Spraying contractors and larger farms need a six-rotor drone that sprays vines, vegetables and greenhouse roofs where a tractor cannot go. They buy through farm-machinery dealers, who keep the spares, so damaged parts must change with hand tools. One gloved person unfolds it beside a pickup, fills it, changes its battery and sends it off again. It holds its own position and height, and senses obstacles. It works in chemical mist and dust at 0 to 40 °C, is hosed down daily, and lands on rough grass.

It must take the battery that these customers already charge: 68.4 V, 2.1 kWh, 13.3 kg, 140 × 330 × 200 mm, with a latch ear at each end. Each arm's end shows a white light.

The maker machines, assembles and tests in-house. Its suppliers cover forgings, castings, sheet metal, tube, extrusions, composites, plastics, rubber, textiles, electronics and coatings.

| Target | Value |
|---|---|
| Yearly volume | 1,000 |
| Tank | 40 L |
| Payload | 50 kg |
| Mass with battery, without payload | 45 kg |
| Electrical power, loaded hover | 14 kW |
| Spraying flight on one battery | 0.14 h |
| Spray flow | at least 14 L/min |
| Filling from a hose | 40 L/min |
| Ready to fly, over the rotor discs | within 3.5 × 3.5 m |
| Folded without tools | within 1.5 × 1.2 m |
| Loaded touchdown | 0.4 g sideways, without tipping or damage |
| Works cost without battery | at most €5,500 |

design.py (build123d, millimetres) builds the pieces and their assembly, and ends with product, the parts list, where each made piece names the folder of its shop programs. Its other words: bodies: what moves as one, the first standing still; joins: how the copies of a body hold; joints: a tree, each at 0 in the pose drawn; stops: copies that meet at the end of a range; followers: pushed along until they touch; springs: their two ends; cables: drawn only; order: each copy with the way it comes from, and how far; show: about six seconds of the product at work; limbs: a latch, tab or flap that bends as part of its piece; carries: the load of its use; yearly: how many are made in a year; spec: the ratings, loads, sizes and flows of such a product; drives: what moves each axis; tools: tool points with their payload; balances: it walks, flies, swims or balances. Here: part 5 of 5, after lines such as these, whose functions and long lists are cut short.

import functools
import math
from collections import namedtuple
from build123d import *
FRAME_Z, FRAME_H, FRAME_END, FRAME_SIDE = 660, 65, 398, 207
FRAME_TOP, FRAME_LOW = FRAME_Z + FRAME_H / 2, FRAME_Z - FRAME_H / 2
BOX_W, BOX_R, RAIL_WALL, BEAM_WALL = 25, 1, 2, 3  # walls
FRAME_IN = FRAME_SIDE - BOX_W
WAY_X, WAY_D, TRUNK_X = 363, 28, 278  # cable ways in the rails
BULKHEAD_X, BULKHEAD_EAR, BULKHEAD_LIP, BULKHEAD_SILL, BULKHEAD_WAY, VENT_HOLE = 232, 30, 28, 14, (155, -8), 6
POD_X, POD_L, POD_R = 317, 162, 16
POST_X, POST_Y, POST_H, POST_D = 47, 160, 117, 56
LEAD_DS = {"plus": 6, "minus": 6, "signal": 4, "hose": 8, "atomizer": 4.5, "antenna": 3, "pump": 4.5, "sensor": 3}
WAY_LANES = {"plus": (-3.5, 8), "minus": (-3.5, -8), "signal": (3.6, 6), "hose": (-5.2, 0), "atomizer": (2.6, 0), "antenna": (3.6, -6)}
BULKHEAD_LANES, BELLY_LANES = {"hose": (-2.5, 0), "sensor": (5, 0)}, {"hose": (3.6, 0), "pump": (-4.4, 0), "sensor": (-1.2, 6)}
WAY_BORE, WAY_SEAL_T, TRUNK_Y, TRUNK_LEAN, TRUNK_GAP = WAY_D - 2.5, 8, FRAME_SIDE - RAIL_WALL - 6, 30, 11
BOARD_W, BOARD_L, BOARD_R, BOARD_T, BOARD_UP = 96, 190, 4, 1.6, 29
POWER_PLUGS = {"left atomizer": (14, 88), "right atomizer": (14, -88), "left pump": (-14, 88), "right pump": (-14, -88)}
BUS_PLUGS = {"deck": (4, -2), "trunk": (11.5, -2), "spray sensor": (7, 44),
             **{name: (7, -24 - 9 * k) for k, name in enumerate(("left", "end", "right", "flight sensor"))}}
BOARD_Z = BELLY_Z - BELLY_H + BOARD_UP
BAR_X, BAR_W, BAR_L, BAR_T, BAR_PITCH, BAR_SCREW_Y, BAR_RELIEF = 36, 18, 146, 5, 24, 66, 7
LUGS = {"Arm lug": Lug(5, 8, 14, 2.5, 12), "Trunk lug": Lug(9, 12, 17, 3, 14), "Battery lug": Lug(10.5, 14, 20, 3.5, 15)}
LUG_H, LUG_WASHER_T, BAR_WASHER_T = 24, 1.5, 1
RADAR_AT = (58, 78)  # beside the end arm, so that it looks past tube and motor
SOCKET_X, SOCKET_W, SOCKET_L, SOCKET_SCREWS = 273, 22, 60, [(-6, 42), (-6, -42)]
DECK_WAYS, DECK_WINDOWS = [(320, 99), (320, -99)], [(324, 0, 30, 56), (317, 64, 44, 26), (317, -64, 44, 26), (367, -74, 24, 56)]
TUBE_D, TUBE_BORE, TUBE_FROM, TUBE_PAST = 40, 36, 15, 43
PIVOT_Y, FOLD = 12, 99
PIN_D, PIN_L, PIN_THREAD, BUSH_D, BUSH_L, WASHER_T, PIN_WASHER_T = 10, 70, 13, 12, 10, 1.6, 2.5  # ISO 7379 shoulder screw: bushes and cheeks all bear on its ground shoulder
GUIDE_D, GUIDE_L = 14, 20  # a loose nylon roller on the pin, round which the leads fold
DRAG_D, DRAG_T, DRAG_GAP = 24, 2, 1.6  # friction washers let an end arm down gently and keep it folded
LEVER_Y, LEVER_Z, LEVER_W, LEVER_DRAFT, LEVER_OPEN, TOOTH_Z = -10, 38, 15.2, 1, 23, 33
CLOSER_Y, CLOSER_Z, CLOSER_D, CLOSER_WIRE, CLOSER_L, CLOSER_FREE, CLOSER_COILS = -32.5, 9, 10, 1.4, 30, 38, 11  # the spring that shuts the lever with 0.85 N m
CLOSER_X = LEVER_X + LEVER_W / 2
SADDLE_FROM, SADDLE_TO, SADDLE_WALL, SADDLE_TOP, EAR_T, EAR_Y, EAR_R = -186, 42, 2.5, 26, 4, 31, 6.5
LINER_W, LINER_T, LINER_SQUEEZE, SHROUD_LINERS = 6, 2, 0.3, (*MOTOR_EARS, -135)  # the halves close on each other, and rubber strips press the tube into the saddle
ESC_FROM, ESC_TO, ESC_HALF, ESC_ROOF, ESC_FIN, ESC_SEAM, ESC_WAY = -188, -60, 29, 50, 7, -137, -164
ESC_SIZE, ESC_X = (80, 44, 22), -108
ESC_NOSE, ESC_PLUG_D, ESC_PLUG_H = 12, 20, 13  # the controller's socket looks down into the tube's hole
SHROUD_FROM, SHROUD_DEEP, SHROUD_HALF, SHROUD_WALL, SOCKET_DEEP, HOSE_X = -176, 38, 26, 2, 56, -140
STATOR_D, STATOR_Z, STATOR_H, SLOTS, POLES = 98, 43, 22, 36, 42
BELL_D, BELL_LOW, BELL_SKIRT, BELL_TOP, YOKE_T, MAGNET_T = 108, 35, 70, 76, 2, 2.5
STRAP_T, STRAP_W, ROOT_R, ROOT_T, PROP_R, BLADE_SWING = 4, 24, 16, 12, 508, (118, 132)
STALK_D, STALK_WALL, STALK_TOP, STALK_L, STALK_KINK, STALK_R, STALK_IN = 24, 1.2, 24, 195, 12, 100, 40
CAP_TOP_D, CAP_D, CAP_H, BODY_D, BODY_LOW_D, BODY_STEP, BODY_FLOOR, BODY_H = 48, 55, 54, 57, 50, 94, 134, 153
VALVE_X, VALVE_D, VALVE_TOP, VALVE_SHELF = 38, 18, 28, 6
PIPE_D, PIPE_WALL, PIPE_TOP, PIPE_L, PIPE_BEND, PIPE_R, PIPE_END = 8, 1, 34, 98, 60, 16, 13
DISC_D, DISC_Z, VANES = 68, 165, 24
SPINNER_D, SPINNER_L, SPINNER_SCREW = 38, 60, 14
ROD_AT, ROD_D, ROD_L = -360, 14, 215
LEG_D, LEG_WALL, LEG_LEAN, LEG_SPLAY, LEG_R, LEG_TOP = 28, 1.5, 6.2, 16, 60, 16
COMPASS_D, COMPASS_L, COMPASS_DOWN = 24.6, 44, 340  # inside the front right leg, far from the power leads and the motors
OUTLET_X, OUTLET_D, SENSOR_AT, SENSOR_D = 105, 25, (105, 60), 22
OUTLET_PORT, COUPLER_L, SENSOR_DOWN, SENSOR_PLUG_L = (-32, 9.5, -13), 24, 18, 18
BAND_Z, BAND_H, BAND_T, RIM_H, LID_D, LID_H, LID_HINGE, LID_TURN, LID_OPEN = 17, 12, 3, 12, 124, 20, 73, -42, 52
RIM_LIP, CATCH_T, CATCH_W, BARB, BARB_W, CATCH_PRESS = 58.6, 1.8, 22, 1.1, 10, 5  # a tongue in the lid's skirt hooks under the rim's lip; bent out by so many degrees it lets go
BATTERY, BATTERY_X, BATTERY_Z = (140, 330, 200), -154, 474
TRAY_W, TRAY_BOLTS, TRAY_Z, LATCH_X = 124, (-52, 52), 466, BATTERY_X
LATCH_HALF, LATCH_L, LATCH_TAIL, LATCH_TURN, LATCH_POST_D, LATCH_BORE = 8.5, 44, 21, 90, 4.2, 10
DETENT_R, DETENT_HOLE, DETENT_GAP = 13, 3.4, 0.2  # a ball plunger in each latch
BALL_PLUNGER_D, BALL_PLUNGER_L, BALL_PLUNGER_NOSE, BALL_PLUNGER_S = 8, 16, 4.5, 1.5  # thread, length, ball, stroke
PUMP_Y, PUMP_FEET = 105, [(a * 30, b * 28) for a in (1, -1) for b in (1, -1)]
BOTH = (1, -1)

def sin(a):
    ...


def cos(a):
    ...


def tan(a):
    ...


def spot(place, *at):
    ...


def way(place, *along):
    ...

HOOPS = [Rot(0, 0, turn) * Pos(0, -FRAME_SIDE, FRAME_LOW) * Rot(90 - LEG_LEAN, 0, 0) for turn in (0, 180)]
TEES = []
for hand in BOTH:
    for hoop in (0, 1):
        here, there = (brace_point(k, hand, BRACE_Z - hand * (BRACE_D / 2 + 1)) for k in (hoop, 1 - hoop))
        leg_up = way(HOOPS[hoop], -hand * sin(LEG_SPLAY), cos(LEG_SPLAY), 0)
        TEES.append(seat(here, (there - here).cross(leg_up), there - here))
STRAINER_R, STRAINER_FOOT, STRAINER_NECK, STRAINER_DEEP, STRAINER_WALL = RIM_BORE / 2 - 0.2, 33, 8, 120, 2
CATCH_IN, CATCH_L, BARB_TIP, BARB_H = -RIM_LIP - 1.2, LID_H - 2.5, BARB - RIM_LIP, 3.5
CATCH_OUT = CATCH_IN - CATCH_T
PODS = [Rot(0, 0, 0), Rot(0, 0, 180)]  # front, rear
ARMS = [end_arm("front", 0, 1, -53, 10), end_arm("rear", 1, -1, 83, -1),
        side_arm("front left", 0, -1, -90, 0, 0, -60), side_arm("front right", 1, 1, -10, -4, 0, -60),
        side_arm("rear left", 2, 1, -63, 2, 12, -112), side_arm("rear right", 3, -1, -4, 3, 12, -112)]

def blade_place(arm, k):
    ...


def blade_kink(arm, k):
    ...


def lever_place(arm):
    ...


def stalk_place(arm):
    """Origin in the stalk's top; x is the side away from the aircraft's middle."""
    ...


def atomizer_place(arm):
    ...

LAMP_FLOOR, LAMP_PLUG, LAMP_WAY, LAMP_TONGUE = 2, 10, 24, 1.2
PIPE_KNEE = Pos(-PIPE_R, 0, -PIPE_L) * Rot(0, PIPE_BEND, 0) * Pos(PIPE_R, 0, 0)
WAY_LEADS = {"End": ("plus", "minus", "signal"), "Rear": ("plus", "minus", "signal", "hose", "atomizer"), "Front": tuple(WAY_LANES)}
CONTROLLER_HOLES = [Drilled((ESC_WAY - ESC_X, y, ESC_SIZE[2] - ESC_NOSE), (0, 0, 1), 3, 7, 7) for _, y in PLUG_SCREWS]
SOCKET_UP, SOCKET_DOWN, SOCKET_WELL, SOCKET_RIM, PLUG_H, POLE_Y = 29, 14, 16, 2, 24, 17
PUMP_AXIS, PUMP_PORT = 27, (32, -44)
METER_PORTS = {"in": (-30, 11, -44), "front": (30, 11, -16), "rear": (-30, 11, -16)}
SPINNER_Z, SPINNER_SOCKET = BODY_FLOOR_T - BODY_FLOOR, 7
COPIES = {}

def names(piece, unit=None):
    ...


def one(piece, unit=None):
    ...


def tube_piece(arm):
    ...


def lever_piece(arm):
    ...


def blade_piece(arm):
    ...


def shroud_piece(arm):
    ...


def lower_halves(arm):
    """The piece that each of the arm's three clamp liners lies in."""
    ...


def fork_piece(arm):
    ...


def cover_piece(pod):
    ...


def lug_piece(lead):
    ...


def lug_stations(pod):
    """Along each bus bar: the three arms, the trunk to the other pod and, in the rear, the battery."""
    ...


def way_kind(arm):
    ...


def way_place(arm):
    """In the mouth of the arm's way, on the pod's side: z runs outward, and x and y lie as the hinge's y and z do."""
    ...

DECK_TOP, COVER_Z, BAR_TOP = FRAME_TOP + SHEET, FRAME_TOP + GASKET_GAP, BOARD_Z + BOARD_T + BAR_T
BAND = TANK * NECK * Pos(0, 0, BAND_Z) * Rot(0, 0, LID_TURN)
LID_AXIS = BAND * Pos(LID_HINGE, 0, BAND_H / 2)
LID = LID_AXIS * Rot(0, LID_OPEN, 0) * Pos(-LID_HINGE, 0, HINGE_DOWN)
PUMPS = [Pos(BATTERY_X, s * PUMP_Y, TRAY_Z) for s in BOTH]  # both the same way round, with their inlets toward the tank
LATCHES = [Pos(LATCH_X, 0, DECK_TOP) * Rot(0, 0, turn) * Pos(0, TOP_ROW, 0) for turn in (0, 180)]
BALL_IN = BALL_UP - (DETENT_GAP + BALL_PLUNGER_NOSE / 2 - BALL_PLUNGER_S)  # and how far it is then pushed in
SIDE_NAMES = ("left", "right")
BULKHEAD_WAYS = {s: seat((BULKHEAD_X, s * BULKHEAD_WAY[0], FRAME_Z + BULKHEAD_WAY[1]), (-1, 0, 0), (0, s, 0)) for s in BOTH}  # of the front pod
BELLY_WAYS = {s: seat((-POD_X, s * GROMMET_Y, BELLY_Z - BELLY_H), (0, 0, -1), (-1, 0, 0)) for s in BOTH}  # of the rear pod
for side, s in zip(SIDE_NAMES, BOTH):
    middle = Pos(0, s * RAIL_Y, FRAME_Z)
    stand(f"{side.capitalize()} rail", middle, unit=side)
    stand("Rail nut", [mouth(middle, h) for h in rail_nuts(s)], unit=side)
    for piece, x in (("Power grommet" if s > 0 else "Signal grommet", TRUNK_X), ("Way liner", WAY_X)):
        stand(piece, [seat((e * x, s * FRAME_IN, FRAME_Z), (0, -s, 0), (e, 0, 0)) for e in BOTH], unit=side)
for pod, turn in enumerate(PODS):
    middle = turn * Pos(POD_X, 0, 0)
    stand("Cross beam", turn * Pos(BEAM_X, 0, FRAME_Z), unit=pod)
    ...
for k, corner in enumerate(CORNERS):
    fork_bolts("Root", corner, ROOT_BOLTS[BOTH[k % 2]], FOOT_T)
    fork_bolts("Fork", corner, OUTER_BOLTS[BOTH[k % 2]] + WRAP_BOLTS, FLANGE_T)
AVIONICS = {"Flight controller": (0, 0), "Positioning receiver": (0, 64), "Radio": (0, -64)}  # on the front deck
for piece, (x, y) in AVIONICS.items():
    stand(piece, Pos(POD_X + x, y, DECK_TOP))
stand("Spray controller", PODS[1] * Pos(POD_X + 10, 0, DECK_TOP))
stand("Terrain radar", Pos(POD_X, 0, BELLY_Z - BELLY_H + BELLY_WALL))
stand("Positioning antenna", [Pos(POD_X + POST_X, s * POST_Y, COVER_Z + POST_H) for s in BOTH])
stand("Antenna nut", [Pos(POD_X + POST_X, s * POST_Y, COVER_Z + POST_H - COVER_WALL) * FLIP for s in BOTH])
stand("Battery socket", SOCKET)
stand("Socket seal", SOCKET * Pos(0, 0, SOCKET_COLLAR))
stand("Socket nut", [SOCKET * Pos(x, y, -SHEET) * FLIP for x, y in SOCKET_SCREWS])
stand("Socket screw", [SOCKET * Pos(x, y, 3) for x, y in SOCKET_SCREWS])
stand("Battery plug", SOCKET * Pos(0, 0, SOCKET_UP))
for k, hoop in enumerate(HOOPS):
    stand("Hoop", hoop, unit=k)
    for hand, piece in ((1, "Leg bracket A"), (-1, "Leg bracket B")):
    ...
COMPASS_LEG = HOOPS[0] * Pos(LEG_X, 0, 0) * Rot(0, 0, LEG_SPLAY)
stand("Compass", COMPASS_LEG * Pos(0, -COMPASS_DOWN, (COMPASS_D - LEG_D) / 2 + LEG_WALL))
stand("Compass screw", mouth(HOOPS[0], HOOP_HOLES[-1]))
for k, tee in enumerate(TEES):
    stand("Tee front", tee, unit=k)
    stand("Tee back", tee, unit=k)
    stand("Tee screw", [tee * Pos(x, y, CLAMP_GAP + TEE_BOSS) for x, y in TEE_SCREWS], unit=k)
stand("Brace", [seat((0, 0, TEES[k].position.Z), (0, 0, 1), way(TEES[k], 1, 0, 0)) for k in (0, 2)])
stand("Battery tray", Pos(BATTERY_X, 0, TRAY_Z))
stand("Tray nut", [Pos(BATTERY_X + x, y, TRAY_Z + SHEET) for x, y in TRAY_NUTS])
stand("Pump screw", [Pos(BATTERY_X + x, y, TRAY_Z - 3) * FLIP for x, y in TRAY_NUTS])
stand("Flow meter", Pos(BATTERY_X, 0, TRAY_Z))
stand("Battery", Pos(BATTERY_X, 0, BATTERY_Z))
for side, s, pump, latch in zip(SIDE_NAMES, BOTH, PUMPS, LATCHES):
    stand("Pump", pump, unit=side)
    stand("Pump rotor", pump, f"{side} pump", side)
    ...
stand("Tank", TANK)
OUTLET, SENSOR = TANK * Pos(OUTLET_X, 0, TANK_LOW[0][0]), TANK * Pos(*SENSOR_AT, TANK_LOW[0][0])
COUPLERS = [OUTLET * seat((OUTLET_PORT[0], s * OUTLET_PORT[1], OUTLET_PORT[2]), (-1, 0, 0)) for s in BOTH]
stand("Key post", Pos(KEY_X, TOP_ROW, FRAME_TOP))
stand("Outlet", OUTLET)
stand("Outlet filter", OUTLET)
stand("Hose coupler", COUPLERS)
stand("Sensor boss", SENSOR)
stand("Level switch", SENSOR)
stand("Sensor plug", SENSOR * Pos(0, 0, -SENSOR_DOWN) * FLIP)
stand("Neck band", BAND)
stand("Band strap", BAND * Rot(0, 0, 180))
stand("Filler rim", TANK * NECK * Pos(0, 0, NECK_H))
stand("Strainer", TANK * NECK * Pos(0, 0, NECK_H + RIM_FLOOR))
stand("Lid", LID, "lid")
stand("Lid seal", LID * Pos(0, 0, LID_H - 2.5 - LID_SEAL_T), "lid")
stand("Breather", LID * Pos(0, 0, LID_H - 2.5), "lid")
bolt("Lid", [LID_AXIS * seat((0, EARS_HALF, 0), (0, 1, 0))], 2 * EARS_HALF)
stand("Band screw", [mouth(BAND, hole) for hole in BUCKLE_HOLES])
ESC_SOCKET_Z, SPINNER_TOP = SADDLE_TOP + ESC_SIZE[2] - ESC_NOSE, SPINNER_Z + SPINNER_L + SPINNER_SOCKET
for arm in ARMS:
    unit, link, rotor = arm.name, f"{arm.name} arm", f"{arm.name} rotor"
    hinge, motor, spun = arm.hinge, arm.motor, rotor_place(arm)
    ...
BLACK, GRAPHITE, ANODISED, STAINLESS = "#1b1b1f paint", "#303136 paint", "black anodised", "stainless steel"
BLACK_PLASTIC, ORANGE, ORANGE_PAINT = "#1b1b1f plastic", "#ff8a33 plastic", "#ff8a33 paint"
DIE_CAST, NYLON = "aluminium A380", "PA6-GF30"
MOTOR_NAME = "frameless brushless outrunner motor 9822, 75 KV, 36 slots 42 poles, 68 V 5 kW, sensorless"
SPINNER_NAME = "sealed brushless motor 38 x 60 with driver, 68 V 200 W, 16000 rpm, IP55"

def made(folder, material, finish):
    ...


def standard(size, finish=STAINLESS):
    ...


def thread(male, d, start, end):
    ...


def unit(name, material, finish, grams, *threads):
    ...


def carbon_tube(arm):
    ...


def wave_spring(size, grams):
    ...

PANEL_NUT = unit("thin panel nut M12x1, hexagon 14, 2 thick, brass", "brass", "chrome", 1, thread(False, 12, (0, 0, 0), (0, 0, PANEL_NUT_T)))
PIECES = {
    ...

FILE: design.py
    "Lead roller": unit(f"nylon spacer 10.3 x {GUIDE_D} x {GUIDE_L}", "PA6", BLACK_PLASTIC, 1.6),
    "Drag washer": unit(f"self-adhesive polyurethane rubber washer 10.5 x {DRAG_D} x {DRAG_T}, 80 Shore A", "TPU", "black rubber", 0.9),
    "Knuckle grommet": unit("flanged rubber grommet for a 28 mm hole, 28 x 25 x 5", "rubber EPDM", "black rubber", 1),
    "Tube screw": standard("ISO7380 M4x8"),
    "End tube": carbon_tube(ARMS[0]),
    "Front left tube": carbon_tube(ARMS[2]),
    "Front right tube": carbon_tube(ARMS[3]),
    "Rear left tube": carbon_tube(ARMS[4]),
    "Rear right tube": carbon_tube(ARMS[5]),
    "Motor saddle": made("motor_saddle", DIE_CAST, BLACK),
    "Motor clamp": made("motor_clamp", DIE_CAST, BLACK),
    "Controller strap": made("controller_strap", DIE_CAST, BLACK),
    "Front shroud": made("front_shroud", DIE_CAST, BLACK),
    "Rear shroud": made("rear_shroud", DIE_CAST, BLACK),
    "Clamp liner": unit(f"self-adhesive rubber strip {LINER_W} x {LINER_T}, EPDM 70 Shore A, cut to 61", "rubber EPDM", "black rubber", 0.8),
    "Clamp screw": standard("ISO4762 M5x16"),
    "Motor screw": standard("ISO4762 M5x40"),
    "Strap screw": standard("ISO4762 M5x16"),
    "Rotor controller": unit("sensorless field-oriented motor controller, potted, 100 V 120 A, PWM and CAN, with 12 V lamp output", "aluminium 6061-T6", BLACK, 180,
                             *(thread(False, 3, h.at, (*h.at[:2], h.at[2] + h.tap)) for h in CONTROLLER_HOLES)),
    "Arm plug": unit("keyed round plug 20 mm with screw flange and moulded strain relief, two power poles 100 V 120 A and six signal pins, IP67", "PA6-GF30 V0",
                     BLACK_PLASTIC, 13),
    "Plug screw": standard("ISO7380 M3x8"),
    "Controller cover": made("controller_cover", DIE_CAST, BLACK),
    "Motor base": made("motor_base", DIE_CAST, BLACK),
    "Stator": unit(MOTOR_NAME, "electrical steel M270-35A", "copper", 640),
    "Magnet ring": unit(MOTOR_NAME, "mild steel S235", BLACK, 290),
    "Bearing outer ring": {"bought": "BEARING 6002"},
    "Bearing inner ring": {"bought": "BEARING 6002"},
    "Preload washer": wave_spring("26.5 x 31.5, 3 free, 80 N at 1.5", 0.8),
    "Bearing spacer": made("bearing_spacer", "aluminium 6061-T6", "aluminium"),
    "Bell": made("bell", DIE_CAST, GRAPHITE),
    "Rotor shaft": made("rotor_shaft", "stainless steel 303", STAINLESS),
    "Shaft washer": unit("large washer ISO 7093 M6, 6.4 x 18 x 1.6", "stainless steel 304", STAINLESS, 2.8),
    "Shaft screw, thread lock": standard("ISO7380 M6x12"),
    "Hub": made("hub", "aluminium 7075-T6", ANODISED),
    "Hub screw, thread lock": standard("ISO4762 M4x20"),
    "Hub strap": made("hub_strap", "aluminium 7075-T6", ANODISED),
    "Pillar screw, thread lock": standard("ISO7380 M4x10"),
    "Blade bush": made("blade_bush", "stainless steel 303", STAINLESS),
    "Blade spring": wave_spring("12.4 x 22, 2 free, 150 N at 1", 1.2),
    "Blade washer": unit("PTFE washer 12.2 x 24 x 1", "PTFE", "grey plastic", 0.7),
    "Blade CCW": unit("folding propeller blade 40 x 11 inch, anticlockwise, carbon-filled nylon", "PA6-GF30", "#767a85 plastic", 150),
    "Blade CW": unit("folding propeller blade 40 x 11 inch, clockwise, carbon-filled nylon", "PA6-GF30", "#767a85 plastic", 150),
    "Blade bolt, thread lock": standard("ISO4762 M8x30"),
    "Lamp holder": made("lamp_holder", "PC", BLACK_PLASTIC),
    "Lamp board": made("lamp_board", "FR4", "white plastic"),
    "Lamp lens": made("lamp_lens", "PC", "white plastic"),
    "Stalk": made("stalk", "aluminium 6061-T6", ANODISED),
    "Stalk screw": standard("ISO7380 M4x6"),
    "Atomizer cap": made("atomizer_cap", NYLON, BLACK_PLASTIC),
    "Atomizer body": made("atomizer_body", DIE_CAST, BLACK),
    "Cap screw": standard("ISO7380 M3x8"),
    "Valve": unit("anti-drip check valve with a 2.3 mm orifice, 8 mm push-in at both ends, M12x1 foot", "acetal (POM)", "white plastic", 16,
                  thread(True, 12, (0, 0, VALVE_SHELF - CAP_H), (0, 0, -CAP_H))),
    "Valve nut": PANEL_NUT,
    "Feed pipe": made("feed_pipe", "stainless steel 316", BLACK),
    "Disc motor": unit(SPINNER_NAME, "aluminium 6061-T6", BLACK, 150, *(thread(False, 3, (0, s * SPINNER_SCREW, 0), (0, s * SPINNER_SCREW, 7)) for s in BOTH),
                       thread(False, 12, (0, 0, SPINNER_L), (0, 0, SPINNER_L + SPINNER_SOCKET))),
    "Disc motor rotor": unit(SPINNER_NAME, "stainless steel 304", STAINLESS, 70,
                             thread(True, 4, (0, 0, 0.3 - DISC_Z - SPINNER_Z), (0, 0, -7 - DISC_Z - SPINNER_Z))),
    "Disc motor screw": standard("ISO7380 M3x8"),
    "Steady screw": standard("ISO7380 M3x6"),
    "Disc motor plug": unit("keyed round plug M12, four poles, 100 V 5 A, IP67", "PA6", BLACK_PLASTIC, 8, thread(True, 12, (0, 0, 0), (0, 0, -6))),
    "Disc": made("disc", "acetal (POM)", BLACK_PLASTIC),
    "Disc nut": standard("ISO10511 M4"),
    "Radio antenna": unit("rod antenna 2.4 GHz, 215 long, with saddle foot", "ASA", BLACK_PLASTIC, 25),
}


# ---------------------------------------------------------------- Joins


def xyz(vector):
    return [round(v, 4) for v in Vector(vector)]


def joined(piece, host, how):
    """Each copy of the piece with the nearest copy of its host, in its own unit if there is one."""
    def nearest(copy):
        hosts = [h for h in COPIES[host] if h.unit == copy.unit] or COPIES[host]
        return min(hosts, key=lambda h: (h.place.position - copy.place.position).length)

    return [[copy.name, nearest(copy).name, how] for copy in COPIES[piece]]


HELD = {
    "press": [("Bulkhead nut", "Bulkhead"), ("Socket nut", "Deck"), ("Tray nut", "Battery tray"), ("Latch post", "Battery tray"),
              ("Board insert", "Belly"),  # these inserts and the covers' are melted in
              ("Hinge bush", "Knuckle"), ("Bearing inner ring", "Rotor shaft"), ("Rotor shaft", "Bell"),
              ("Feed pipe", "Valve")],  # a push-in collet grips it
    "snap": [("Bulkhead grommet", "Bulkhead"), ("Bulkhead plug", "Bulkhead"), ("Power grommet", "Left rail"), ("Signal grommet", "Right rail"),
             *((piece, "Belly") for piece in ("Pump grommet", "Meter grommet", "Belly plug", "Drain valve")), ("Deck grommet", "Deck"),
             ("Vent", "Bulkhead"), ("Breather", "Lid"), ("Battery plug", "Battery socket")],
    "stake": [("Beam nut", "Cross beam")],
    "glue": [("Stator", "Motor base"), ("Magnet ring", "Bell"), ("Rotor controller", "Controller cover"), ("Lamp board", "Lamp holder"),
             ("Atomizer cap", "Stalk"), ("Lid seal", "Lid"), ("Holder pad", "Arm holder"), ("Beam sleeve", "Cross beam"), ("Drag washer", "Knuckle"),
             ("Knuckle grommet", "Knuckle"), ("Corner seal", "Bulkhead"), ("Belly gasket", "Belly"),
             *((f"{kind} way seal", "Way liner") for kind in WAY_LEADS),
             *((box, "Deck") for box in ("Obstacle radar", "Spray controller", *AVIONICS)), ("Terrain radar", "Belly")],
    "weld": [("Lamp lens", "Lamp holder"), ("Outlet", "Tank"), ("Sensor boss", "Tank"), ("Filler rim", "Tank")],
    "clamp": [("Neck band", "Tank"), ("Band strap", "Tank")],
    "rests": [("Strainer", "Filler rim"),
              ("Battery", "Battery tray")]}  # the tray's lips and the two latches hold it in flight
IN_RAIL = {"Rail nut": "stake", "Way liner": "glue", "Rail sleeve": "glue"}
JOINS = [join for how, pairs in HELD.items() for piece, host in pairs for join in joined(piece, host, how)]
JOINS += [[one("Tank"), cup, "rests"] for cup in names("Tank seat")]
for side in SIDE_NAMES:
    JOINS += [[name, one(f"{side.capitalize()} rail"), how] for piece, how in IN_RAIL.items() for name in names(piece, side)]
for pod in (0, 1):
    JOINS += [[one("Way liner", pod), one("Cross beam", pod), "glue"], [one("Window", pod), one(cover_piece(pod)), "glue"],
              *([insert, one(cover_piece(pod)), "press"] for insert in names("Cover insert", pod))]
for k in range(len(TEES)):
    JOINS += [[one(half, k), host, "clamp"] for half in ("Tee front", "Tee back") for host in (one("Hoop", k % 2), names("Brace")[k // 2])]
for arm in ARMS:
    tube, fork = one(tube_piece(arm), arm.name), one(fork_piece(arm), arm.name)
    JOINS += [[one("Bearing outer ring", arm.name), one("Motor base", arm.name), "press"]]  # the lower one
    JOINS += [[one("Lock collar", arm.name), fork, "glue"]]
    JOINS += [[name, one(piece, arm.name), "glue"] for name, piece in zip(names("Clamp liner", arm.name), lower_halves(arm))]
    JOINS += [[name, tube, "glue"] for piece in ("Knuckle", "Lamp holder", "Radio antenna") for name in names(piece, arm.name)]
    JOINS += [[name, one(shroud_piece(arm), arm.name), "glue"] for name in names("Stalk", arm.name)]


# ---------------------------------------------------------------- Joints and drives

JOINTS, STOPS, DRIVES, SPRINGS, FOLLOWERS = [], [], [], [], []
BLADE_PARK, BLADE_LEAN, LID_WIDE = 84, 10, 91


def hinge_joint(name, on, moves, place, axis, **more):
    JOINTS.append({"name": name, "type": "hinge", "on": on, "moves": moves, "at": xyz(place.position), "axis": xyz(way(place, *axis)), **more})


def drive(joint, by, rated, peak, rpm):
    DRIVES.append({"joint": joint, "by": by, "rated": rated, "peak": peak, "speed": 6 * rpm, "brake": False})


def parked(arm):
    """Lever open and hub across the arm; a side arm's blades lie back along it, and lean away from the body."""
    blades = {f"{arm.name} blade {k}": s * BLADE_PARK + arm.hand * BLADE_LEAN - blade_kink(arm, k) for k, s in ((1, 1), (2, -1))} if arm.stalk else {}
    return {f"{arm.name} lock": LEVER_OPEN, f"{arm.name} rotor": 90 - arm.angle, **blades}


def folds_first(arm):
    """On each side the rear arm folds first, and the front arm lies over it."""
    return {"front left": ARMS[4], "front right": ARMS[5]}.get(arm.name)


for arm in ARMS:
    n, other = arm.name, folds_first(arm)
    lever, knuckle, hub = one(lever_piece(arm), n), one("Knuckle", n), one("Hub", n)
    hinge_joint(f"{n} lock", "frame", f"{n} lever", lever_place(arm), (arm.hand, 0, 0), range=[0, LEVER_OPEN], holds_by=[one("Lever spring", n), lever])
    foot, top = (xyz(spot(arm.hinge, CLOSER_X, CLOSER_Y, arm.hand * z)) for z in (CLOSER_Z, CLOSER_Z + CLOSER_L))
    SPRINGS.append({"copy": one("Lever spring", n), "from": ["frame", foot], "to": [f"{n} lever", top]})
    hinge_joint(f"{n} fold", "frame", f"{n} arm", arm.hinge * Pos(0, PIVOT_Y, 0), (0, 0, 1), range=[0, FOLD], holds_by=[lever, knuckle],
                after={**parked(arm), **({**parked(other), f"{other.name} fold": FOLD} if other else {})})
    hinge_joint(f"{n} rotor", f"{n} arm", f"{n} rotor", arm.motor * Pos(0, 0, BELL_TOP), (0, 0, 1))
    drive(f"{n} rotor", [one("Stator", n), one("Magnet ring", n)], 7, 14, 3900)
    STOPS += [{"joint": f"{n} lock", "at": 0, "between": [lever, knuckle]}, {"joint": f"{n} lock", "at": LEVER_OPEN, "between": [lever, one("Lock collar", n)]},
              *({"joint": f"{n} fold", "at": end, "between": [knuckle, one(fork_piece(arm), n)]} for end in (0, FOLD))]
    for k in (1, 2):
        back, forth = BLADE_SWING[::arm.spin]
        ends, leaf = [-back - blade_kink(arm, k), forth - blade_kink(arm, k)], names(blade_piece(arm), n)[k - 1]
        hinge_joint(f"{n} blade {k}", f"{n} rotor", f"{n} blade {k}", blade_place(arm, k), (0, 0, 1), range=ends,
                    holds_by=[names("Blade spring", n)[k - 1], leaf])
        STOPS += [{"joint": f"{n} blade {k}", "at": ends[arm.spin > 0], "between": [leaf, hub]}]  # at its other end it meets the head of a hub screw
    if arm.stalk:
        hinge_joint(f"{n} disc", f"{n} arm", f"{n} disc", atomizer_place(arm) * Pos(0, 0, -DISC_Z), (0, 0, 1))
        drive(f"{n} disc", [one("Disc motor", n), one("Disc motor rotor", n)], 0.1, 0.2, 16000)
for side, pump, latch in zip(SIDE_NAMES, PUMPS, LATCHES):
    hinge_joint(f"{side} pump", "frame", f"{side} pump", pump * Pos(0, 0, -PUMP_AXIS), (0, 1, 0))
    drive(f"{side} pump", [one("Pump", side), one("Pump rotor", side)], 0.4, 0.8, 3500)
    button, ball, tray = one("Battery latch", side), one("Latch ball", side), one("Battery tray")
    hinge_joint(f"{side} latch", "frame", f"{side} latch", latch, (0, 0, -1), range=[0, LATCH_TURN], holds_by=[ball, tray])
    STOPS += [{"joint": f"{side} latch", "at": end, "between": [button, one("Latch post", side)]} for end in (0, LATCH_TURN)]
    JOINTS.append({"name": f"{side} detent", "type": "slide", "on": f"{side} latch", "moves": f"{side} detent", "at": xyz(spot(latch, 0, DETENT_R, 0)),
                   "axis": [0, 0, 1], "range": [round(-BALL_IN, 2), round(BALL_PLUNGER_S - BALL_IN, 2)]})
    FOLLOWERS.append({"joint": f"{side} detent", "between": [ball, tray], "toward": -1})
hinge_joint("lid", "frame", "lid", LID_AXIS, (0, 1, 0), range=[-LID_OPEN, LID_WIDE - LID_OPEN], holds_by=[one("Neck band"), one("Lid")],
            after={"lid catch": CATCH_PRESS})
STOPS += [{"joint": "lid", "at": -LID_OPEN, "between": [one("Lid seal"), one("Filler rim")]},
          {"joint": "lid", "at": LID_WIDE - LID_OPEN, "between": [one("Lid"), one("Tank")]}]
LIMBS = [{"name": "lid catch", "of": one("Lid"), "box": [[CATCH_OUT - 7, -CATCH_W / 2 - 0.5, -BARB_H - 1], [BARB_TIP + 0.15, CATCH_W / 2 + 0.5, CATCH_L - 0.1]],
          "at": xyz(spot(LID, CATCH_IN - CATCH_T / 2, 0, CATCH_L - 0.1)), "axis": xyz(way(LID, 0, 1, 0)), "range": [0, CATCH_PRESS]}]

BODIES = {"frame": []}
for copies in COPIES.values():
    for copy in copies:
        BODIES.setdefault(copy.body, []).append(copy.name)


# ---------------------------------------------------------------- Cables and hoses
# 68 V rail, 300 A lasting and 550 A for 30 s (a loaded hover takes 225 A, and six rotors at their peak 520 A): battery (own fuse and power switch,
#   the stop for all drives) > 50 mm2 > plug > socket > 50 mm2 > rear bus bars > trunk pair, 35 mm2, with half the current > front bus bars.
#   Each rotor: bus bars > pair of 10 mm2 > arm plug > rotor controller, 120 A peak > three phase leads > stator; sensorless, no brake.
#   Each atomizer and pump has its driver inside: distribution board, 5 A fuse that breaks 1500 A > four-core lead with power and the spray bus.
# 12 V rail, 2 A: a 3.3 A converter module on each board feeds it through a diode, and the trunk lead joins the two, so that either carries both pods.
#   Each outlet has its fuse: deck lead, 3 A contacts (front 1.13 A, rear 0.38 A); terrain radar; level sensor; flow meter; trunk lead.
#   The flight controller feeds receiver, radio, compass and front radar, the spray controller the rear radar, and each rotor controller its lamp.
# Signals: each rotor controller has a PWM line of its own from the flight controller (the trunk lead crosses three of the six over to the rear board).
#   The flight bus (CAN, 250 kbit/s) is their second way, and also reaches radars, compass, battery gauge and spray controller. The radio's motor cut stops the rotors.
#   All that is wet hangs on the spray bus, a second CAN behind the spray controller's isolated port. A coaxial lead runs to each of the four antennas.
#   Both pods have the same board, so the front one's two pump outlets stay empty. Power leads are thin-walled silicone cable.
# Liquid: breather > tank > filter > outlet > two couplers > two pumps > flow meter > four hoses > valves with orifices > feed pipes > discs.
# Each arm's leads are held by the seal in their way and by the screwed plug. Between the two they lie in a loose helix along the tube's wall,
#   with 40 mm (end arms) or 67 mm to spare, of which a fold takes 31.

CABLES = []
RED, DARK, PALE = "#b3261e rubber", "black rubber", "#dfe3c8 rubber"
BEND = 3.4  # radius of a cable's bends, in diameters


def at(body, place, point, along):
    return [[body, xyz(spot(place, *point)), xyz(way(place, *along))]]


def laid(body, place, corners, d, r=0):
    """Points along straight runs from corner to corner, with an arc at each."""
    points = [spot(place, *c) if isinstance(c, tuple) else c for c in corners]
    runs = [(b - a).normalized() for a, b in zip(points, points[1:])]
    marks = [(points[0], runs[0])]
    for point, a, b in zip(points[1:], runs, runs[1:]):
        cut = (r or BEND * d) * tan(a.get_angle(b) / 2)
        marks += [(point - a * cut, a), (point + b * cut, b)]
    marks.append((points[-1], runs[-1]))
    return [[body, xyz(p), xyz(t)] for k, (p, t) in enumerate(marks) if not k or (p - marks[k - 1][0]).length > 0.5]


def cable(d, finish, *stretches):
    CABLES.append({"d": d, "finish": finish, "through": [point for stretch in stretches for point in stretch]})


WORLD, RISE, FALL, ON = Pos(0, 0, 0), (0, 0, 1), (0, 0, -1), (1, 0, 0)
LANES = {"plus": (5.2, 3.5), "minus": (-5.2, 3.5), "signal": (0, 3.5), "hose": (0, -3.5), "atomizer": (-6.5, -3.5), "antenna": (6, -3.5)}  # across a tube
# Across a hinge, behind its roller: the thicker the lead, the wider the arc on which it folds
FOLD_LANES = {"plus": (-6, 7), "minus": (-6, -7), "signal": (0, 5), "hose": (-8.3, 0), "atomizer": (-1.7, 0), "antenna": (1, -5)}
LUG_TOP, BOARD_TOP = BAR_TOP + LUG_H, BOARD_Z + BOARD_T
ARM_PLUG_Z = ESC_SOCKET_Z - ESC_PLUG_H
POLES_OF = {"plus": (1, RED), "minus": (-1, DARK)}


def lug(pole, pod, station, z=LUG_TOP - 6):
    return (POD_X + POLES_OF[pole][0] * BAR_X - LUGS[lug_piece(station)].off, lug_stations(pod)[station], z)


def plug(place, z=BOARD_TOP):
    return (POD_X + place[0], place[1], z)


SLACK_FROM, SLACK_R, SLACK_PITCH = 76, 13.5, 120
SLACK_TURNS = {"atomizer": 0, "signal": 60, "plus": 120, "hose": 180, "minus": 240, "antenna": 300}  # where each lead's helix starts


def in_way(arm, lane, along):
    """On the lead's line through the seal in the arm's way; in the pod, along is negative."""
    return spot(way_place(arm), *WAY_LANES[lane], along)


def up_the_arm(arm, lane):
    """From the seal, round the hinge's roller, and through the slack in the tube."""
    (y, z), link, start = FOLD_LANES[lane], f"{arm.name} arm", SLACK_TURNS[lane]
    points = at("frame", arm.hinge, (-20, y + 2, z), (1, -0.08, 0)) + at(link, arm.hinge, (30, y, z), ON)
    quarters = 6 if not arm.stalk else 8 if lane == "antenna" else 10
    for k in range(quarters + 1):
        a, twist = start + 90 * k, SLACK_R * (1 if 0 < k < quarters else 0.4)
        points += at(link, arm.hinge, (SLACK_FROM + k * SLACK_PITCH / 4, SLACK_R * cos(a), SLACK_R * sin(a)), (SLACK_PITCH / math.tau, -twist * sin(a), twist * cos(a)))
    beyond = (SLACK_FROM + (quarters + 2) * SLACK_PITCH / 4, 10 * cos(a + 30), 10 * sin(a + 30))
    return points + (at(link, arm.hinge, beyond, ON) if arm.stalk else [])

def into_controller(arm, lane, d):
    y, z = LANES[lane]
    x = ESC_WAY - (0 if y else 5)
    return laid(f"{arm.name} arm", arm.motor, [(-200, y, z), (x, y, z), (x, y, ARM_PLUG_Z)], d, 19)


def hose_supply(arm, s):
    """From the flow meter into a pod; s is the side of the aircraft."""
    meter, out = Pos(BATTERY_X, 0, TRAY_Z), -1 if arm.pod else 1
    x, y, z = METER_PORTS["rear" if arm.pod else "front"]
    start = at("frame", meter, (x, s * y, z), (out, 0, 0))
    if arm.pod:
        x, y, _ = spot(BELLY_WAYS[s], *BELLY_LANES["hose"], 0)
        return start + laid("frame", WORLD, [(-262, s * 65, 468), (x, y, 498), (x, y, 575), in_way(arm, "hose", -52), in_way(arm, "hose", WAY_SEAL_T)], 8)
    way_in = tuple(spot(BULKHEAD_WAYS[s], *BULKHEAD_LANES["hose"], 0))
    sag = [((-74, 70, 458), (0.1, 1, 0.3)), ((-60, 160, 488), (0.6, 0.8, 0)), ((-20, 178, 478), (1, 0, -0.5)), ((70, 178, 447), ON),
           ((165, 178, 458), (1, -0.1, 0.4)), ((203, 160, 530), RISE)]
    return (start + [p for (x, y, z), (a, b, c) in sag for p in at("frame", WORLD, (x, s * y, z), (a, s * b, c))]
            + laid("frame", WORLD, [(203, way_in[1], 600), (203, *way_in[1:]), (255, *way_in[1:]), (300, s * 132, way_in[2] - 12), in_way(arm, "hose", -56),
                                    in_way(arm, "hose", WAY_SEAL_T)], 8))


for arm in ARMS:
    pod, link = PODS[arm.pod], f"{arm.name} arm"
    across = spot(pod.inverse(), *arm.hinge.position).Y
    station = "end" if not arm.stalk else "left" if across > 0 else "right"
    for lane, finish, start in (("plus", RED, lug("plus", arm.pod, station)), ("minus", DARK, lug("minus", arm.pod, station)), ("signal", DARK, plug(BUS_PLUGS[station]))):
        d, near = LEAD_DS[lane], in_way(arm, lane, -24)
        x, y, z = spot(pod.inverse(), *near)
        to_the_end = {"plus": [(*start[:2], LUG_TOP + 10), (start[0], y, z)], "minus": [(*start[:2], LUG_TOP + 18), near], "signal": [(*start[:2], z - 8), (x + 12, y, z)]}
        bends = [(*start[:2], z - 2 - 8 * (lane == "minus")), near] if arm.stalk else to_the_end[lane]
        if arm.pod and station == "left" and lane == "minus":  # under the battery's leads, and clear of the driver's way to their screws
            bends = [(*start[:2], LUG_TOP + 20), (POD_X - 8, start[1] + 18, LUG_TOP + 24), (POD_X - 4, 100, z), near]
        cable(d, finish, laid("frame", pod, [start, *bends, in_way(arm, lane, WAY_SEAL_T)], d), up_the_arm(arm, lane), into_controller(arm, lane, d))
    out, lamp = ESC_X + ESC_SIZE[0] / 2, ESC_WAY + 6
    for y in (-5.5, 0, 5.5):
        cable(4, DARK, laid(link, arm.motor, [(out, y, SADDLE_TOP + 3), (-42, y, SADDLE_TOP + 3), (-39, y, STATOR_Z - 2)], 4, 12.5))
    cable(3, DARK, laid(link, arm.motor, [(lamp, 0, ARM_PLUG_Z), (lamp, 0, 9), (-20, 0, 9), (20, 0, 0), (TUBE_PAST + LAMP_FLOOR, 0, 0)], 3))
    if not arm.stalk:
        continue
    can, stalk, start = atomizer_place(arm), stalk_place(arm), plug(POWER_PLUGS[f"{station} atomizer"])
    near = in_way(arm, "atomizer", -30)
    cable(4.5, DARK, laid("frame", pod, [start, (*start[:2], near.Z - 16), near, in_way(arm, "atomizer", WAY_SEAL_T)], 4.5), up_the_arm(arm, "atomizer"),
          at(link, arm.motor, (-185, *LANES["atomizer"]), ON),
          laid(link, arm.motor, [(arm.stalk - 20, 0, -2), (arm.stalk, 0, -2), (arm.stalk, 0, -STALK_TOP - STALK_L)], 4.5), at(link, can, (0, 0, 0), FALL),
          at(link, can, (0, 0, SPINNER_TOP + SENSOR_PLUG_L), FALL))
    y, z = LANES["hose"]
    cable(8, DARK, hose_supply(arm, 1 if arm.hinge.position.Y > 0 else -1), up_the_arm(arm, "hose"), at(link, arm.motor, (-230, y, z), ON))
    cable(8, PALE, laid(link, arm.motor, [(-230, y, z), (SHROUD_FROM + 6, y, z), (SHROUD_FROM + 6 + 44 * tan(30), y, z - 44)], 8, 26),
          at(link, can, (VALVE_X, 0, VALVE_TOP + 8), FALL), at(link, can, (VALVE_X, 0, 14), FALL))
    if not arm.pod:
        s, (x, y) = (1 if across > 0 else -1), AVIONICS["Radio"]
        x, near = POD_X + x + 6 * s, in_way(arm, "antenna", -20)
        cable(3, DARK, laid("frame", WORLD,
                            [(x, y - 8, DECK_TOP + 20), (x, y - 8, DECK_TOP + 32), (x + 3, -DECK_WAYS[0][1], DECK_TOP + 32),
                             (x + 3, -DECK_WAYS[0][1], FRAME_TOP - 12 if s > 0 else near.Z),
                                             *([(x + 3, 100, FRAME_TOP - 12)] if s > 0 else []), near, in_way(arm, "antenna", WAY_SEAL_T)], 3),
              up_the_arm(arm, "antenna"), at(link, arm.motor, (ROD_AT - 60, *LANES["antenna"]), ON),
              laid(link, arm.motor, [(ROD_AT - 14, 0, -8), (ROD_AT, 0, -8), (ROD_AT, 0, -TUBE_D / 2)], 3, 9.5))


def into_rail(end, side, z):
    """The two corners of a trunk lead, before its grommet and behind it."""
    return [(end * (TRUNK_X + (FRAME_IN + RAIL_WALL / 2 - y) * tan(TRUNK_LEAN)), side * y, z) for y in (FRAME_IN - 9, TRUNK_Y)]


for pole, (sign, finish) in POLES_OF.items():
    z, (x, y, low) = FRAME_Z - sign * TRUNK_GAP / 2, lug(pole, 0, "trunk")
    half = [(x, y, low), (x, y, z), *into_rail(1, 1, z)]
    cable(10, finish, laid("frame", WORLD, half + [(-a, b, c) for a, b, c in half[::-1]], 10, 31))
    (x, y, low), foot = lug(pole, 1, "battery"), DECK_TOP - SOCKET_DOWN
    cable(12, finish, laid("frame", PODS[1], [(SOCKET_X, -sign * POLE_Y, foot), (SOCKET_X, -sign * POLE_Y, foot - 26), (x, y, LUG_TOP + 26), (x, y, low)], 12, 36.5))
PACK_EXIT_Y, PACK_LEAD_R = 125, 36.5  # the pack's two poles and its data lead cross its top in a loop, which lets the plug rise 50 mm
for y, x, d, finish in ((POLE_Y, -212, 12, RED), (0, -196, 4, DARK), (-POLE_Y, -180, 12, DARK)):
    z = DECK_TOP + SOCKET_UP + PLUG_H / 2
    cable(d, finish, laid("frame", WORLD, [(SOCKET_W / 2 - SOCKET_X, y, z), (x, y, z), (x, PACK_EXIT_Y, z), (x, PACK_EXIT_Y, BATTERY_Z + BATTERY[2])], d, PACK_LEAD_R))
end = plug(BUS_PLUGS["flight sensor"])
cable(3, DARK, laid("frame", PODS[1], [(SOCKET_X, 0, DECK_TOP - SOCKET_DOWN), (SOCKET_X, 0, FRAME_Z + 9), (*end[:2], FRAME_Z + 9), end], 3))
x, y, low = plug(BUS_PLUGS["trunk"])
front = [(x, y - 8, low), (x, y - 8, FRAME_Z + 16), *into_rail(1, -1, FRAME_Z)]
rear = [*into_rail(-1, -1, FRAME_Z)[::-1], (-x, y - 8, FRAME_Z + 16), (-x, y - 8, low)]
cable(6, DARK, laid("frame", WORLD, front + rear, 6))


def arch(place, start, end, high, d=3):
    """A lead from the top of one unit to the top of another."""
    cable(d, DARK, laid("frame", place, [start, (*start[:2], high), (*end[:2], high), end], d))


for pod, turn in enumerate(PODS):
    (x, y), top = DECK_WAYS[0], DECK_TOP + (20 if pod else 22)
    start = plug(BUS_PLUGS["deck"])
    cable(6, DARK, laid("frame", turn, [start, (*start[:2], FRAME_Z + 12), (x, y, FRAME_Z + 12), (x, y, DECK_TOP + 44), (x, 28, DECK_TOP + 44), (x, 28, top)],
                        6))
    arch(turn, (POD_X + 18, 0, top), (POD_X + RADAR_AT[0], RADAR_AT[1] - 20, DECK_TOP + 38), DECK_TOP + 51)
for piece, high in (("Positioning receiver", 16), ("Radio", 20)):
    y = AVIONICS[piece][1]
    arch(WORLD, (POD_X - 15, 0.4 * y, DECK_TOP + 22), (POD_X - 15, y, DECK_TOP + high), DECK_TOP + 35)
for s in BOTH:
    stud, end = (POD_X + POST_X, s * POST_Y, COVER_Z + POST_H - 12), (POD_X + 20, AVIONICS["Positioning receiver"][1] + s * 10, DECK_TOP + 16)
    cable(3, DARK, laid("frame", WORLD, [stud, (*stud[:2], DECK_TOP + 43), (*end[:2], DECK_TOP + 43), end], 3))
end, z = plug(BUS_PLUGS["flight sensor"]), BOARD_Z - 15
cable(3, DARK, laid("frame", WORLD, [(POD_X, -32, z), (POD_X, -103, z), (POD_X, -103, LUG_TOP + 4), (*end[:2], LUG_TOP + 4), end], 3))
end, low, y = plug(BUS_PLUGS["spray sensor"]), SENSOR.position.Z - SENSOR_DOWN - SENSOR_PLUG_L, BULKHEAD_WAY[0] + BULKHEAD_LANES["sensor"][0]
cable(3, DARK, laid("frame", WORLD,
                    [(*SENSOR_AT, low), (*SENSOR_AT, low - 14), (196, 100, low), (217, 135, 430), (212, y, 560), (212, y, FRAME_Z + BULKHEAD_WAY[1]),
                     (250, y, FRAME_Z + BULKHEAD_WAY[1]), (*end[:2], LUG_TOP + 20), end], 3))
(way_x, way_y), z = DECK_WAYS[1], FRAME_Z + BULKHEAD_WAY[1]
up_the_leg = [spot(COMPASS_LEG, -7, -down, -6) for down in (COMPASS_DOWN - COMPASS_L / 2, LEG_TOP - 8)]
cable(3, DARK, laid("frame", WORLD, [*up_the_leg, (214, -y, FRAME_LOW - 8), (214, -y, z), (250, -y, z), (way_x, way_y, z + 24), (way_x, way_y, DECK_TOP + 42),
                                     (way_x, -28, DECK_TOP + 42), (way_x, -28, DECK_TOP + 22)], 3))
for side, s, pump, coupler in zip(SIDE_NAMES, BOTH, PUMPS, COUPLERS):
    port, y = PUMP_PORT
    cable(10, DARK, laid("frame", pump, [spot(coupler, 0, 0, COUPLER_L - 10), spot(coupler, 0, 0, 73), (74, y, -PUMP_AXIS), (port, y, -PUMP_AXIS)], 10))
    x, inner, deep = METER_PORTS["in"]
    inlet = (s * (inner - PUMP_Y), deep)
    cable(8, DARK, laid("frame", pump, [(-port, y, -PUMP_AXIS), (-62, y, -PUMP_AXIS), (-62, *inlet), (x, *inlet)], 8, 26))
    end = xyz(spot(PODS[1], *plug(POWER_PLUGS[f"{SIDE_NAMES[s > 0]} pump"])))
    x, y, _ = spot(BELLY_WAYS[s], *BELLY_LANES["pump"], 0)
    cable(4.5, DARK, laid("frame", WORLD, [spot(pump, -22, 40, -PUMP_AXIS), spot(pump, -75, 40, -PUMP_AXIS), (x, y, 505), (x, y, LUG_TOP + 8),
                                           (*end[:2], LUG_TOP + 8), tuple(end)], 4.5))
end = xyz(spot(PODS[1], *plug(BUS_PLUGS["spray sensor"])))
x, y, _ = spot(BELLY_WAYS[-1], *BELLY_LANES["sensor"], 0)
cable(3, DARK, laid("frame", WORLD,
                    [(BATTERY_X - 22, 0, TRAY_Z - 28), (BATTERY_X - 75, 0, TRAY_Z - 28), (x, y, 510), (x, y, LUG_TOP + 18), (*end[:2], LUG_TOP + 18),
                     tuple(end)], 3))


# ---------------------------------------------------------------- Order of assembly


def put(piece, unit=None, along=RISE, travel=30):
    """Steps that bring in the copies of a piece, each along its own direction; those that come the same way go together."""
    ways = {}
    for copy in COPIES[piece]:
        if unit in (None, copy.unit):
            ways.setdefault(tuple(xyz(way(copy.place, *along))), []).append(copy.name)
    return [{"put": copies, "from": list(heading), "travel": travel} for heading, copies in ways.items()]


def onward(steps, *moves):
    """The same steps, with further straight moves beyond the first."""
    return [{"put": step["put"], "path": [xyz(Vector(step["from"]) * step["travel"]), *map(xyz, moves)]} for step in steps]


def first(piece, unit=None):
    return [{"put": [one(piece, unit)]}]


def group(name, steps, heading, travel):
    return [{"group": name, "steps": steps}, {"put": [f"@{name}"], "from": xyz(heading), "travel": travel}]


def bolted(kind, length, unit=None):
    return put(f"{kind} bolt", unit, travel=length + 2) + put(f"{kind} nut", unit, travel=14)


def rail_steps(side):
    return first(f"{side.capitalize()} rail") + put("Rail nut", side, travel=14) + [step for piece in ("Power grommet", "Signal grommet", "Way liner", "Rail sleeve") for step in put(piece, side)]


def rotor_steps(arm):
    n, up = arm.name, way(arm.motor, *RISE)
    lower, upper = ({"put": list(rings), "from": xyz(up * s), "travel": 25} for *rings,
                    s in zip(names("Bearing outer ring", n), names("Bearing inner ring", n), (-1, 1)))
    bearings = [lower, *put("Bearing spacer", n), *put("Preload washer", n), upper]
    can = group(f"{n} bell", first("Bell", n) + put("Rotor shaft", n, travel=50) + put("Magnet ring", n, FALL), up, 60)
    blades = put("Blade bush", n) + put("Blade spring", n) + put(blade_piece(arm), n, travel=50) + put("Blade washer", n) + put("Hub strap",
            n) + put("Pillar screw, thread lock", n) + put("Blade bolt, thread lock", n, travel=35)
    return group(f"{n} motor", first("Motor base", n) + bearings + put("Stator", n, travel=40) + can + put("Shaft washer", n) + put("Shaft screw, thread lock",
            n) + put("Hub", n) + put("Hub screw, thread lock", n) + blades, up, 80)


def atomizer_steps(arm):
    n, up = arm.name, way(atomizer_place(arm), *RISE)
    spinner = [{"put": [one("Disc motor", n), one("Disc motor rotor", n)], "from": xyz(up), "travel": 140}]
    cap = group(f"{n} cap", first("Atomizer cap", n) + put("Valve nut", n, FALL) + put("Valve", n, travel=90), up, 40)
    return group(f"{n} atomizer", first("Atomizer body", n) + spinner + put("Disc motor screw", n) + put("Steady screw", n)
                 + put("Disc motor plug", n) + cap + put("Cap screw", n) + put("Feed pipe", n, FALL,
            125) + put("Disc", n, FALL) + put("Disc nut", n), -up, 50)


def arm_steps(arm):
    n, up = arm.name, way(arm.motor, *RISE)
    steps = first("Knuckle", n) + put("Hinge bush", n) + put("Knuckle grommet", n, travel=75) + put("Lead roller", n, (0, 1, 0)) + put("Drag washer", n)
    steps += put(tube_piece(arm), n, ON, 70) + put("Tube screw", n) + put("Motor saddle", n)
    for piece in dict.fromkeys(lower_halves(arm)):
        liners = [name for name, half in zip(names("Clamp liner", n), lower_halves(arm)) if half == piece]
        steps += group(f"{n} {piece.lower()}", first(piece, n) + [{"put": liners, "from": xyz(up), "travel": 30}], -up, 30)
    controller = first("Controller cover", n) + put("Rotor controller", n, FALL, 50) + put("Arm plug", n, FALL) + put("Plug screw", n, travel=40)
    steps += put("Clamp screw", n) + group(f"{n} controller", controller, up, 60) + put("Strap screw", n) + rotor_steps(arm) + put("Motor screw", n, travel=45)
    steps += group(f"{n} lamp", first("Lamp holder", n) + put("Lamp board", n) + put("Lamp lens", n), way(arm.motor, *ON), 30)
    if arm.stalk:
        steps += put("Stalk", n, FALL, 40) + put("Stalk screw", n) + atomizer_steps(arm) + put("Radio antenna", n, FALL)
    hinge = put("Pin washer", n) + put("Hinge bolt", n, travel=PIN_L + PIN_THREAD + 2) + put("Hinge washer", n) + put("Hinge nut", n, travel=14)
    lock = put("Spring post", n) + put("Lever spring", n) + put(lever_piece(arm), n, ON) + put("Pivot spring", n) + put("Eccentric pivot", n)
    lock += put("Lever screw", n, travel=45) + put("Tail screw", n)
    return put(f"{way_kind(arm)} way seal", n, RISE if arm.stalk else FALL, 26 if arm.stalk else 12) + group(f"{n} arm", steps, way(arm.hinge, 0, 1, 0), 60) + hinge + lock


def power_steps(pod):
    board = first("Distribution board", pod) + put("Bus bar", pod) + put("Bar washer", pod) + put("Bar screw", pod)
    tub = first("Belly", pod) + put("Board insert", pod) + put("Belly gasket", pod) + put("Drain valve", pod, FALL)
    tub += put("Pump grommet") + put("Meter grommet") if pod else put("Belly plug") + put("Terrain radar", travel=100)
    tub += group(f"board {pod + 1}", board, RISE, 80)
    tub += [step for piece in ("Board screw", "Arm lug", "Trunk lug", "Lug washer", "Lug screw") for step in put(piece, pod, travel=80)]
    return [{"group": f"belly {pod + 1}", "steps": tub},
            {"put": [f"@belly {pod + 1}"], "path": [[0, 0, -12], xyz(way(PODS[pod], *ON) * 250)]}] + put("Belly screw", pod)


def deck_steps(pod):
    units = put("Socket nut") + put("Battery socket") + put("Socket screw") + put("Socket seal") + put("Spray controller") if pod else [step
            for piece in AVIONICS for step in put(piece)]
    hood = first(cover_piece(pod)) + put("Window", pod, travel=10) + put("Cover insert",
            pod) + ([] if pod else put("Positioning antenna") + put("Antenna nut", travel=120))
    deck = group(f"deck {pod + 1}", first("Deck", pod) + put("Deck grommet", pod) + units + put("Obstacle radar", pod), RISE, 140)
    if pod:  # the battery's lugs hang on the socket's leads, and are screwed down through the deck's two holes
        deck[-1:] = onward([{"put": deck[-1]["put"] + names("Battery lug"), "from": RISE, "travel": 45}], (-5, -25, 0), (0, 0, 100))
        deck += put("Lug washer", "battery", travel=140) + put("Lug screw", "battery", travel=140)
    return (deck + put("Deck screw, thread lock", pod) + put("Beam screw", pod) + put("Gasket", pod, travel=50)
            + group(f"cover {pod + 1}", hood, RISE, 80) + put("Cover screw", pod, travel=85))


ORDER = rail_steps("left")
for pod in (0, 1):
    ORDER += group(f"beam {pod + 1}", first("Cross beam", pod) + put("Beam nut", pod, travel=14) + put("Way liner", pod) + put("Beam sleeve", pod), (0, -1, 0),
                   30)
ORDER += group("right rail", rail_steps("right"), (0, -1, 0), 30)
for arm in ARMS:
    ORDER += group(f"{arm.name} fork", first(fork_piece(arm), arm.name) + put("Lock collar", arm.name, ON) + put("Collar screw", arm.name), way(arm.hinge, *ON),
                   110)
ORDER += put("Root bolt", travel=47) + bolted("Fork", 40)
for pod in (0, 1):
    ORDER += group(f"bulkhead {pod + 1}", first("Bulkhead", pod) + [step for piece in ("Bulkhead nut", "Bulkhead grommet", "Bulkhead plug", "Vent")
                                                                   for step in put(piece, pod)], RISE, 80)
    ORDER += onward(put("Bulkhead screw", pod, travel=20), way(PODS[pod], *ON) * 40, (0, 0, 80))
ORDER += [{"put": names("Corner seal"), "in_place": "poured"}] + put("Leg bracket A") + put("Leg bracket B") + put("Bracket screw")
ORDER += group("right hoop", first("Hoop", 0) + put("Compass", along=(0, 1, 0), travel=COMPASS_DOWN + COMPASS_L) + put("Compass screw"), way(HOOPS[0], *FALL), 30)
ORDER += put("Hoop", 1, FALL) + put("Leg cap") + bolted("Leg", 45)
ORDER += put("Arm holder", along=(0, 1, 0)) + put("Holder screw") + put("Holder pad", along=ON, travel=45)
for name, k in zip(names("Brace"), (0, 2)):
    heading, far, near = way(TEES[k], 0, 0, 1 - k), [("Tee back", FALL), ("Tee front", RISE)][::1 - k], [("Tee front", RISE), ("Tee back", FALL)][::1 - k]
    ORDER += [step for j, (half, along) in enumerate(far)
              for step in put(half, k + j, along)] + [{"put": [name], "path": [xyz(heading * 34), xyz(way(TEES[k], *ON) * 900)]}]
    ORDER += [step for j, (half, along) in enumerate(near) for step in put(half, k + j, along)]
ORDER += put("Tee screw") + power_steps(0) + power_steps(1)
for arm in ARMS:
    ORDER += arm_steps(arm)
ORDER += deck_steps(0) + deck_steps(1)
pumps = [{"put": [one("Pump", side), one("Pump rotor", side)], "from": list(FALL), "travel": 30} for side in SIDE_NAMES]
ORDER += group("tray", first("Battery tray") + put("Tray nut") + put("Latch post", along=FALL) + pumps + put("Flow meter", along=FALL) + put("Pump screw", travel=60), RISE, 320)
ORDER += put("Tray screw") + put("Tank seat") + put("Seat screw", travel=50) + put("Key post") + put("Battery", travel=250) + put("Battery plug")
ORDER += put("Battery latch") + put("Latch spring") + put("Latch pivot") + put("Latch screw", travel=40)
ORDER += [{"put": [one("Latch plunger", side), one("Latch ball", side)], "from": list(RISE), "travel": 20} for side in SIDE_NAMES]
filler = onward(put("Neck band", along=ON, travel=21) + put("Band strap", along=ON, travel=21), way(BAND, *RISE) * 50) + put("Band screw", travel=18) + put("Filler rim")
filler += put("Strainer", travel=STRAINER_DEEP + 10) + group("lid", first("Lid") + put("Lid seal", along=FALL) + put("Breather", along=FALL), way(LID, *RISE), 60) + bolted("Lid", 30)
fittings = [step for piece in ("Outlet", "Outlet filter", "Sensor boss", "Level switch") for step in put(piece, along=FALL, travel=80)]
ORDER += group("tank", first("Tank") + fittings + filler, RISE, 450) + put("Hose coupler", travel=12) + put("Sensor plug", travel=10)



PARKED = {joint: value for arm in ARMS for joint, value in parked(arm).items()}
EARLY, LATE = ([f"{arm.name} fold" for arm in ARMS if bool(folds_first(arm)) == late] for late in (False, True))
READY = {**dict.fromkeys(PARKED, 0), **{f"{arm.name} blade {k}": -blade_kink(arm, k) for arm in ARMS for k in (1, 2)}}
RUNNING = {**{f"{arm.name} rotor": 1440 * arm.spin for arm in ARMS}, **{d["joint"]: 2160 for d in DRIVES if "rotor" not in d["joint"]}}
SHOW = [{"move": {**PARKED, "lid catch": CATCH_PRESS}, "seconds": 0.8}, {"move": {**dict.fromkeys(EARLY, FOLD), "lid": -LID_OPEN}, "seconds": 0.8},
        {"move": {**dict.fromkeys(LATE, FOLD), "lid catch": 0}, "seconds": 0.7},
        {"move": dict.fromkeys(LATE, 0), "seconds": 0.6}, {"move": dict.fromkeys(EARLY, 0), "seconds": 0.7}, {"move": READY, "seconds": 0.7},
        {"light": True, "seconds": 0.2},
        {"move": RUNNING, "seconds": 3, "steady": True}]

NOZZLE = atomizer_place(ARMS[3]) * Pos(VALVE_X, 0, 0)
FLOWS = [{"of": "water", "bar": 3.5, "in": xyz(spot(NOZZLE, 0, 0, VALVE_TOP - 4)),
          "out": xyz(spot(NOZZLE * Pos(0, 0, -PIPE_TOP) * PIPE_KNEE, 0, 0, 3 - PIPE_END)), "bore": 2}]

product = {
    "name": "Agricultural spraying hexacopter drone",
    "yearly": 1000,
    "pieces": PIECES,
    "bodies": BODIES,
    "joins": JOINS,
    "joints": JOINTS,
    "stops": STOPS,
    "limbs": LIMBS,
    "springs": SPRINGS,
    "followers": FOLLOWERS,
    "drives": DRIVES,
    "tools": [{"on": one("Tank"), "at": [70, 0, FRAME_Z], "payload_kg": 50}],
    "balances": True,
    "cables": CABLES,
    "order": ORDER,
    "show": SHOW,
    "carries": [{"on": [one("Tank")], "newtons": 500}],
    "spec": {"grams": 45000, "volts": 68.4, "watts": 14000, "run_hours": 0.14, "flows": FLOWS}}
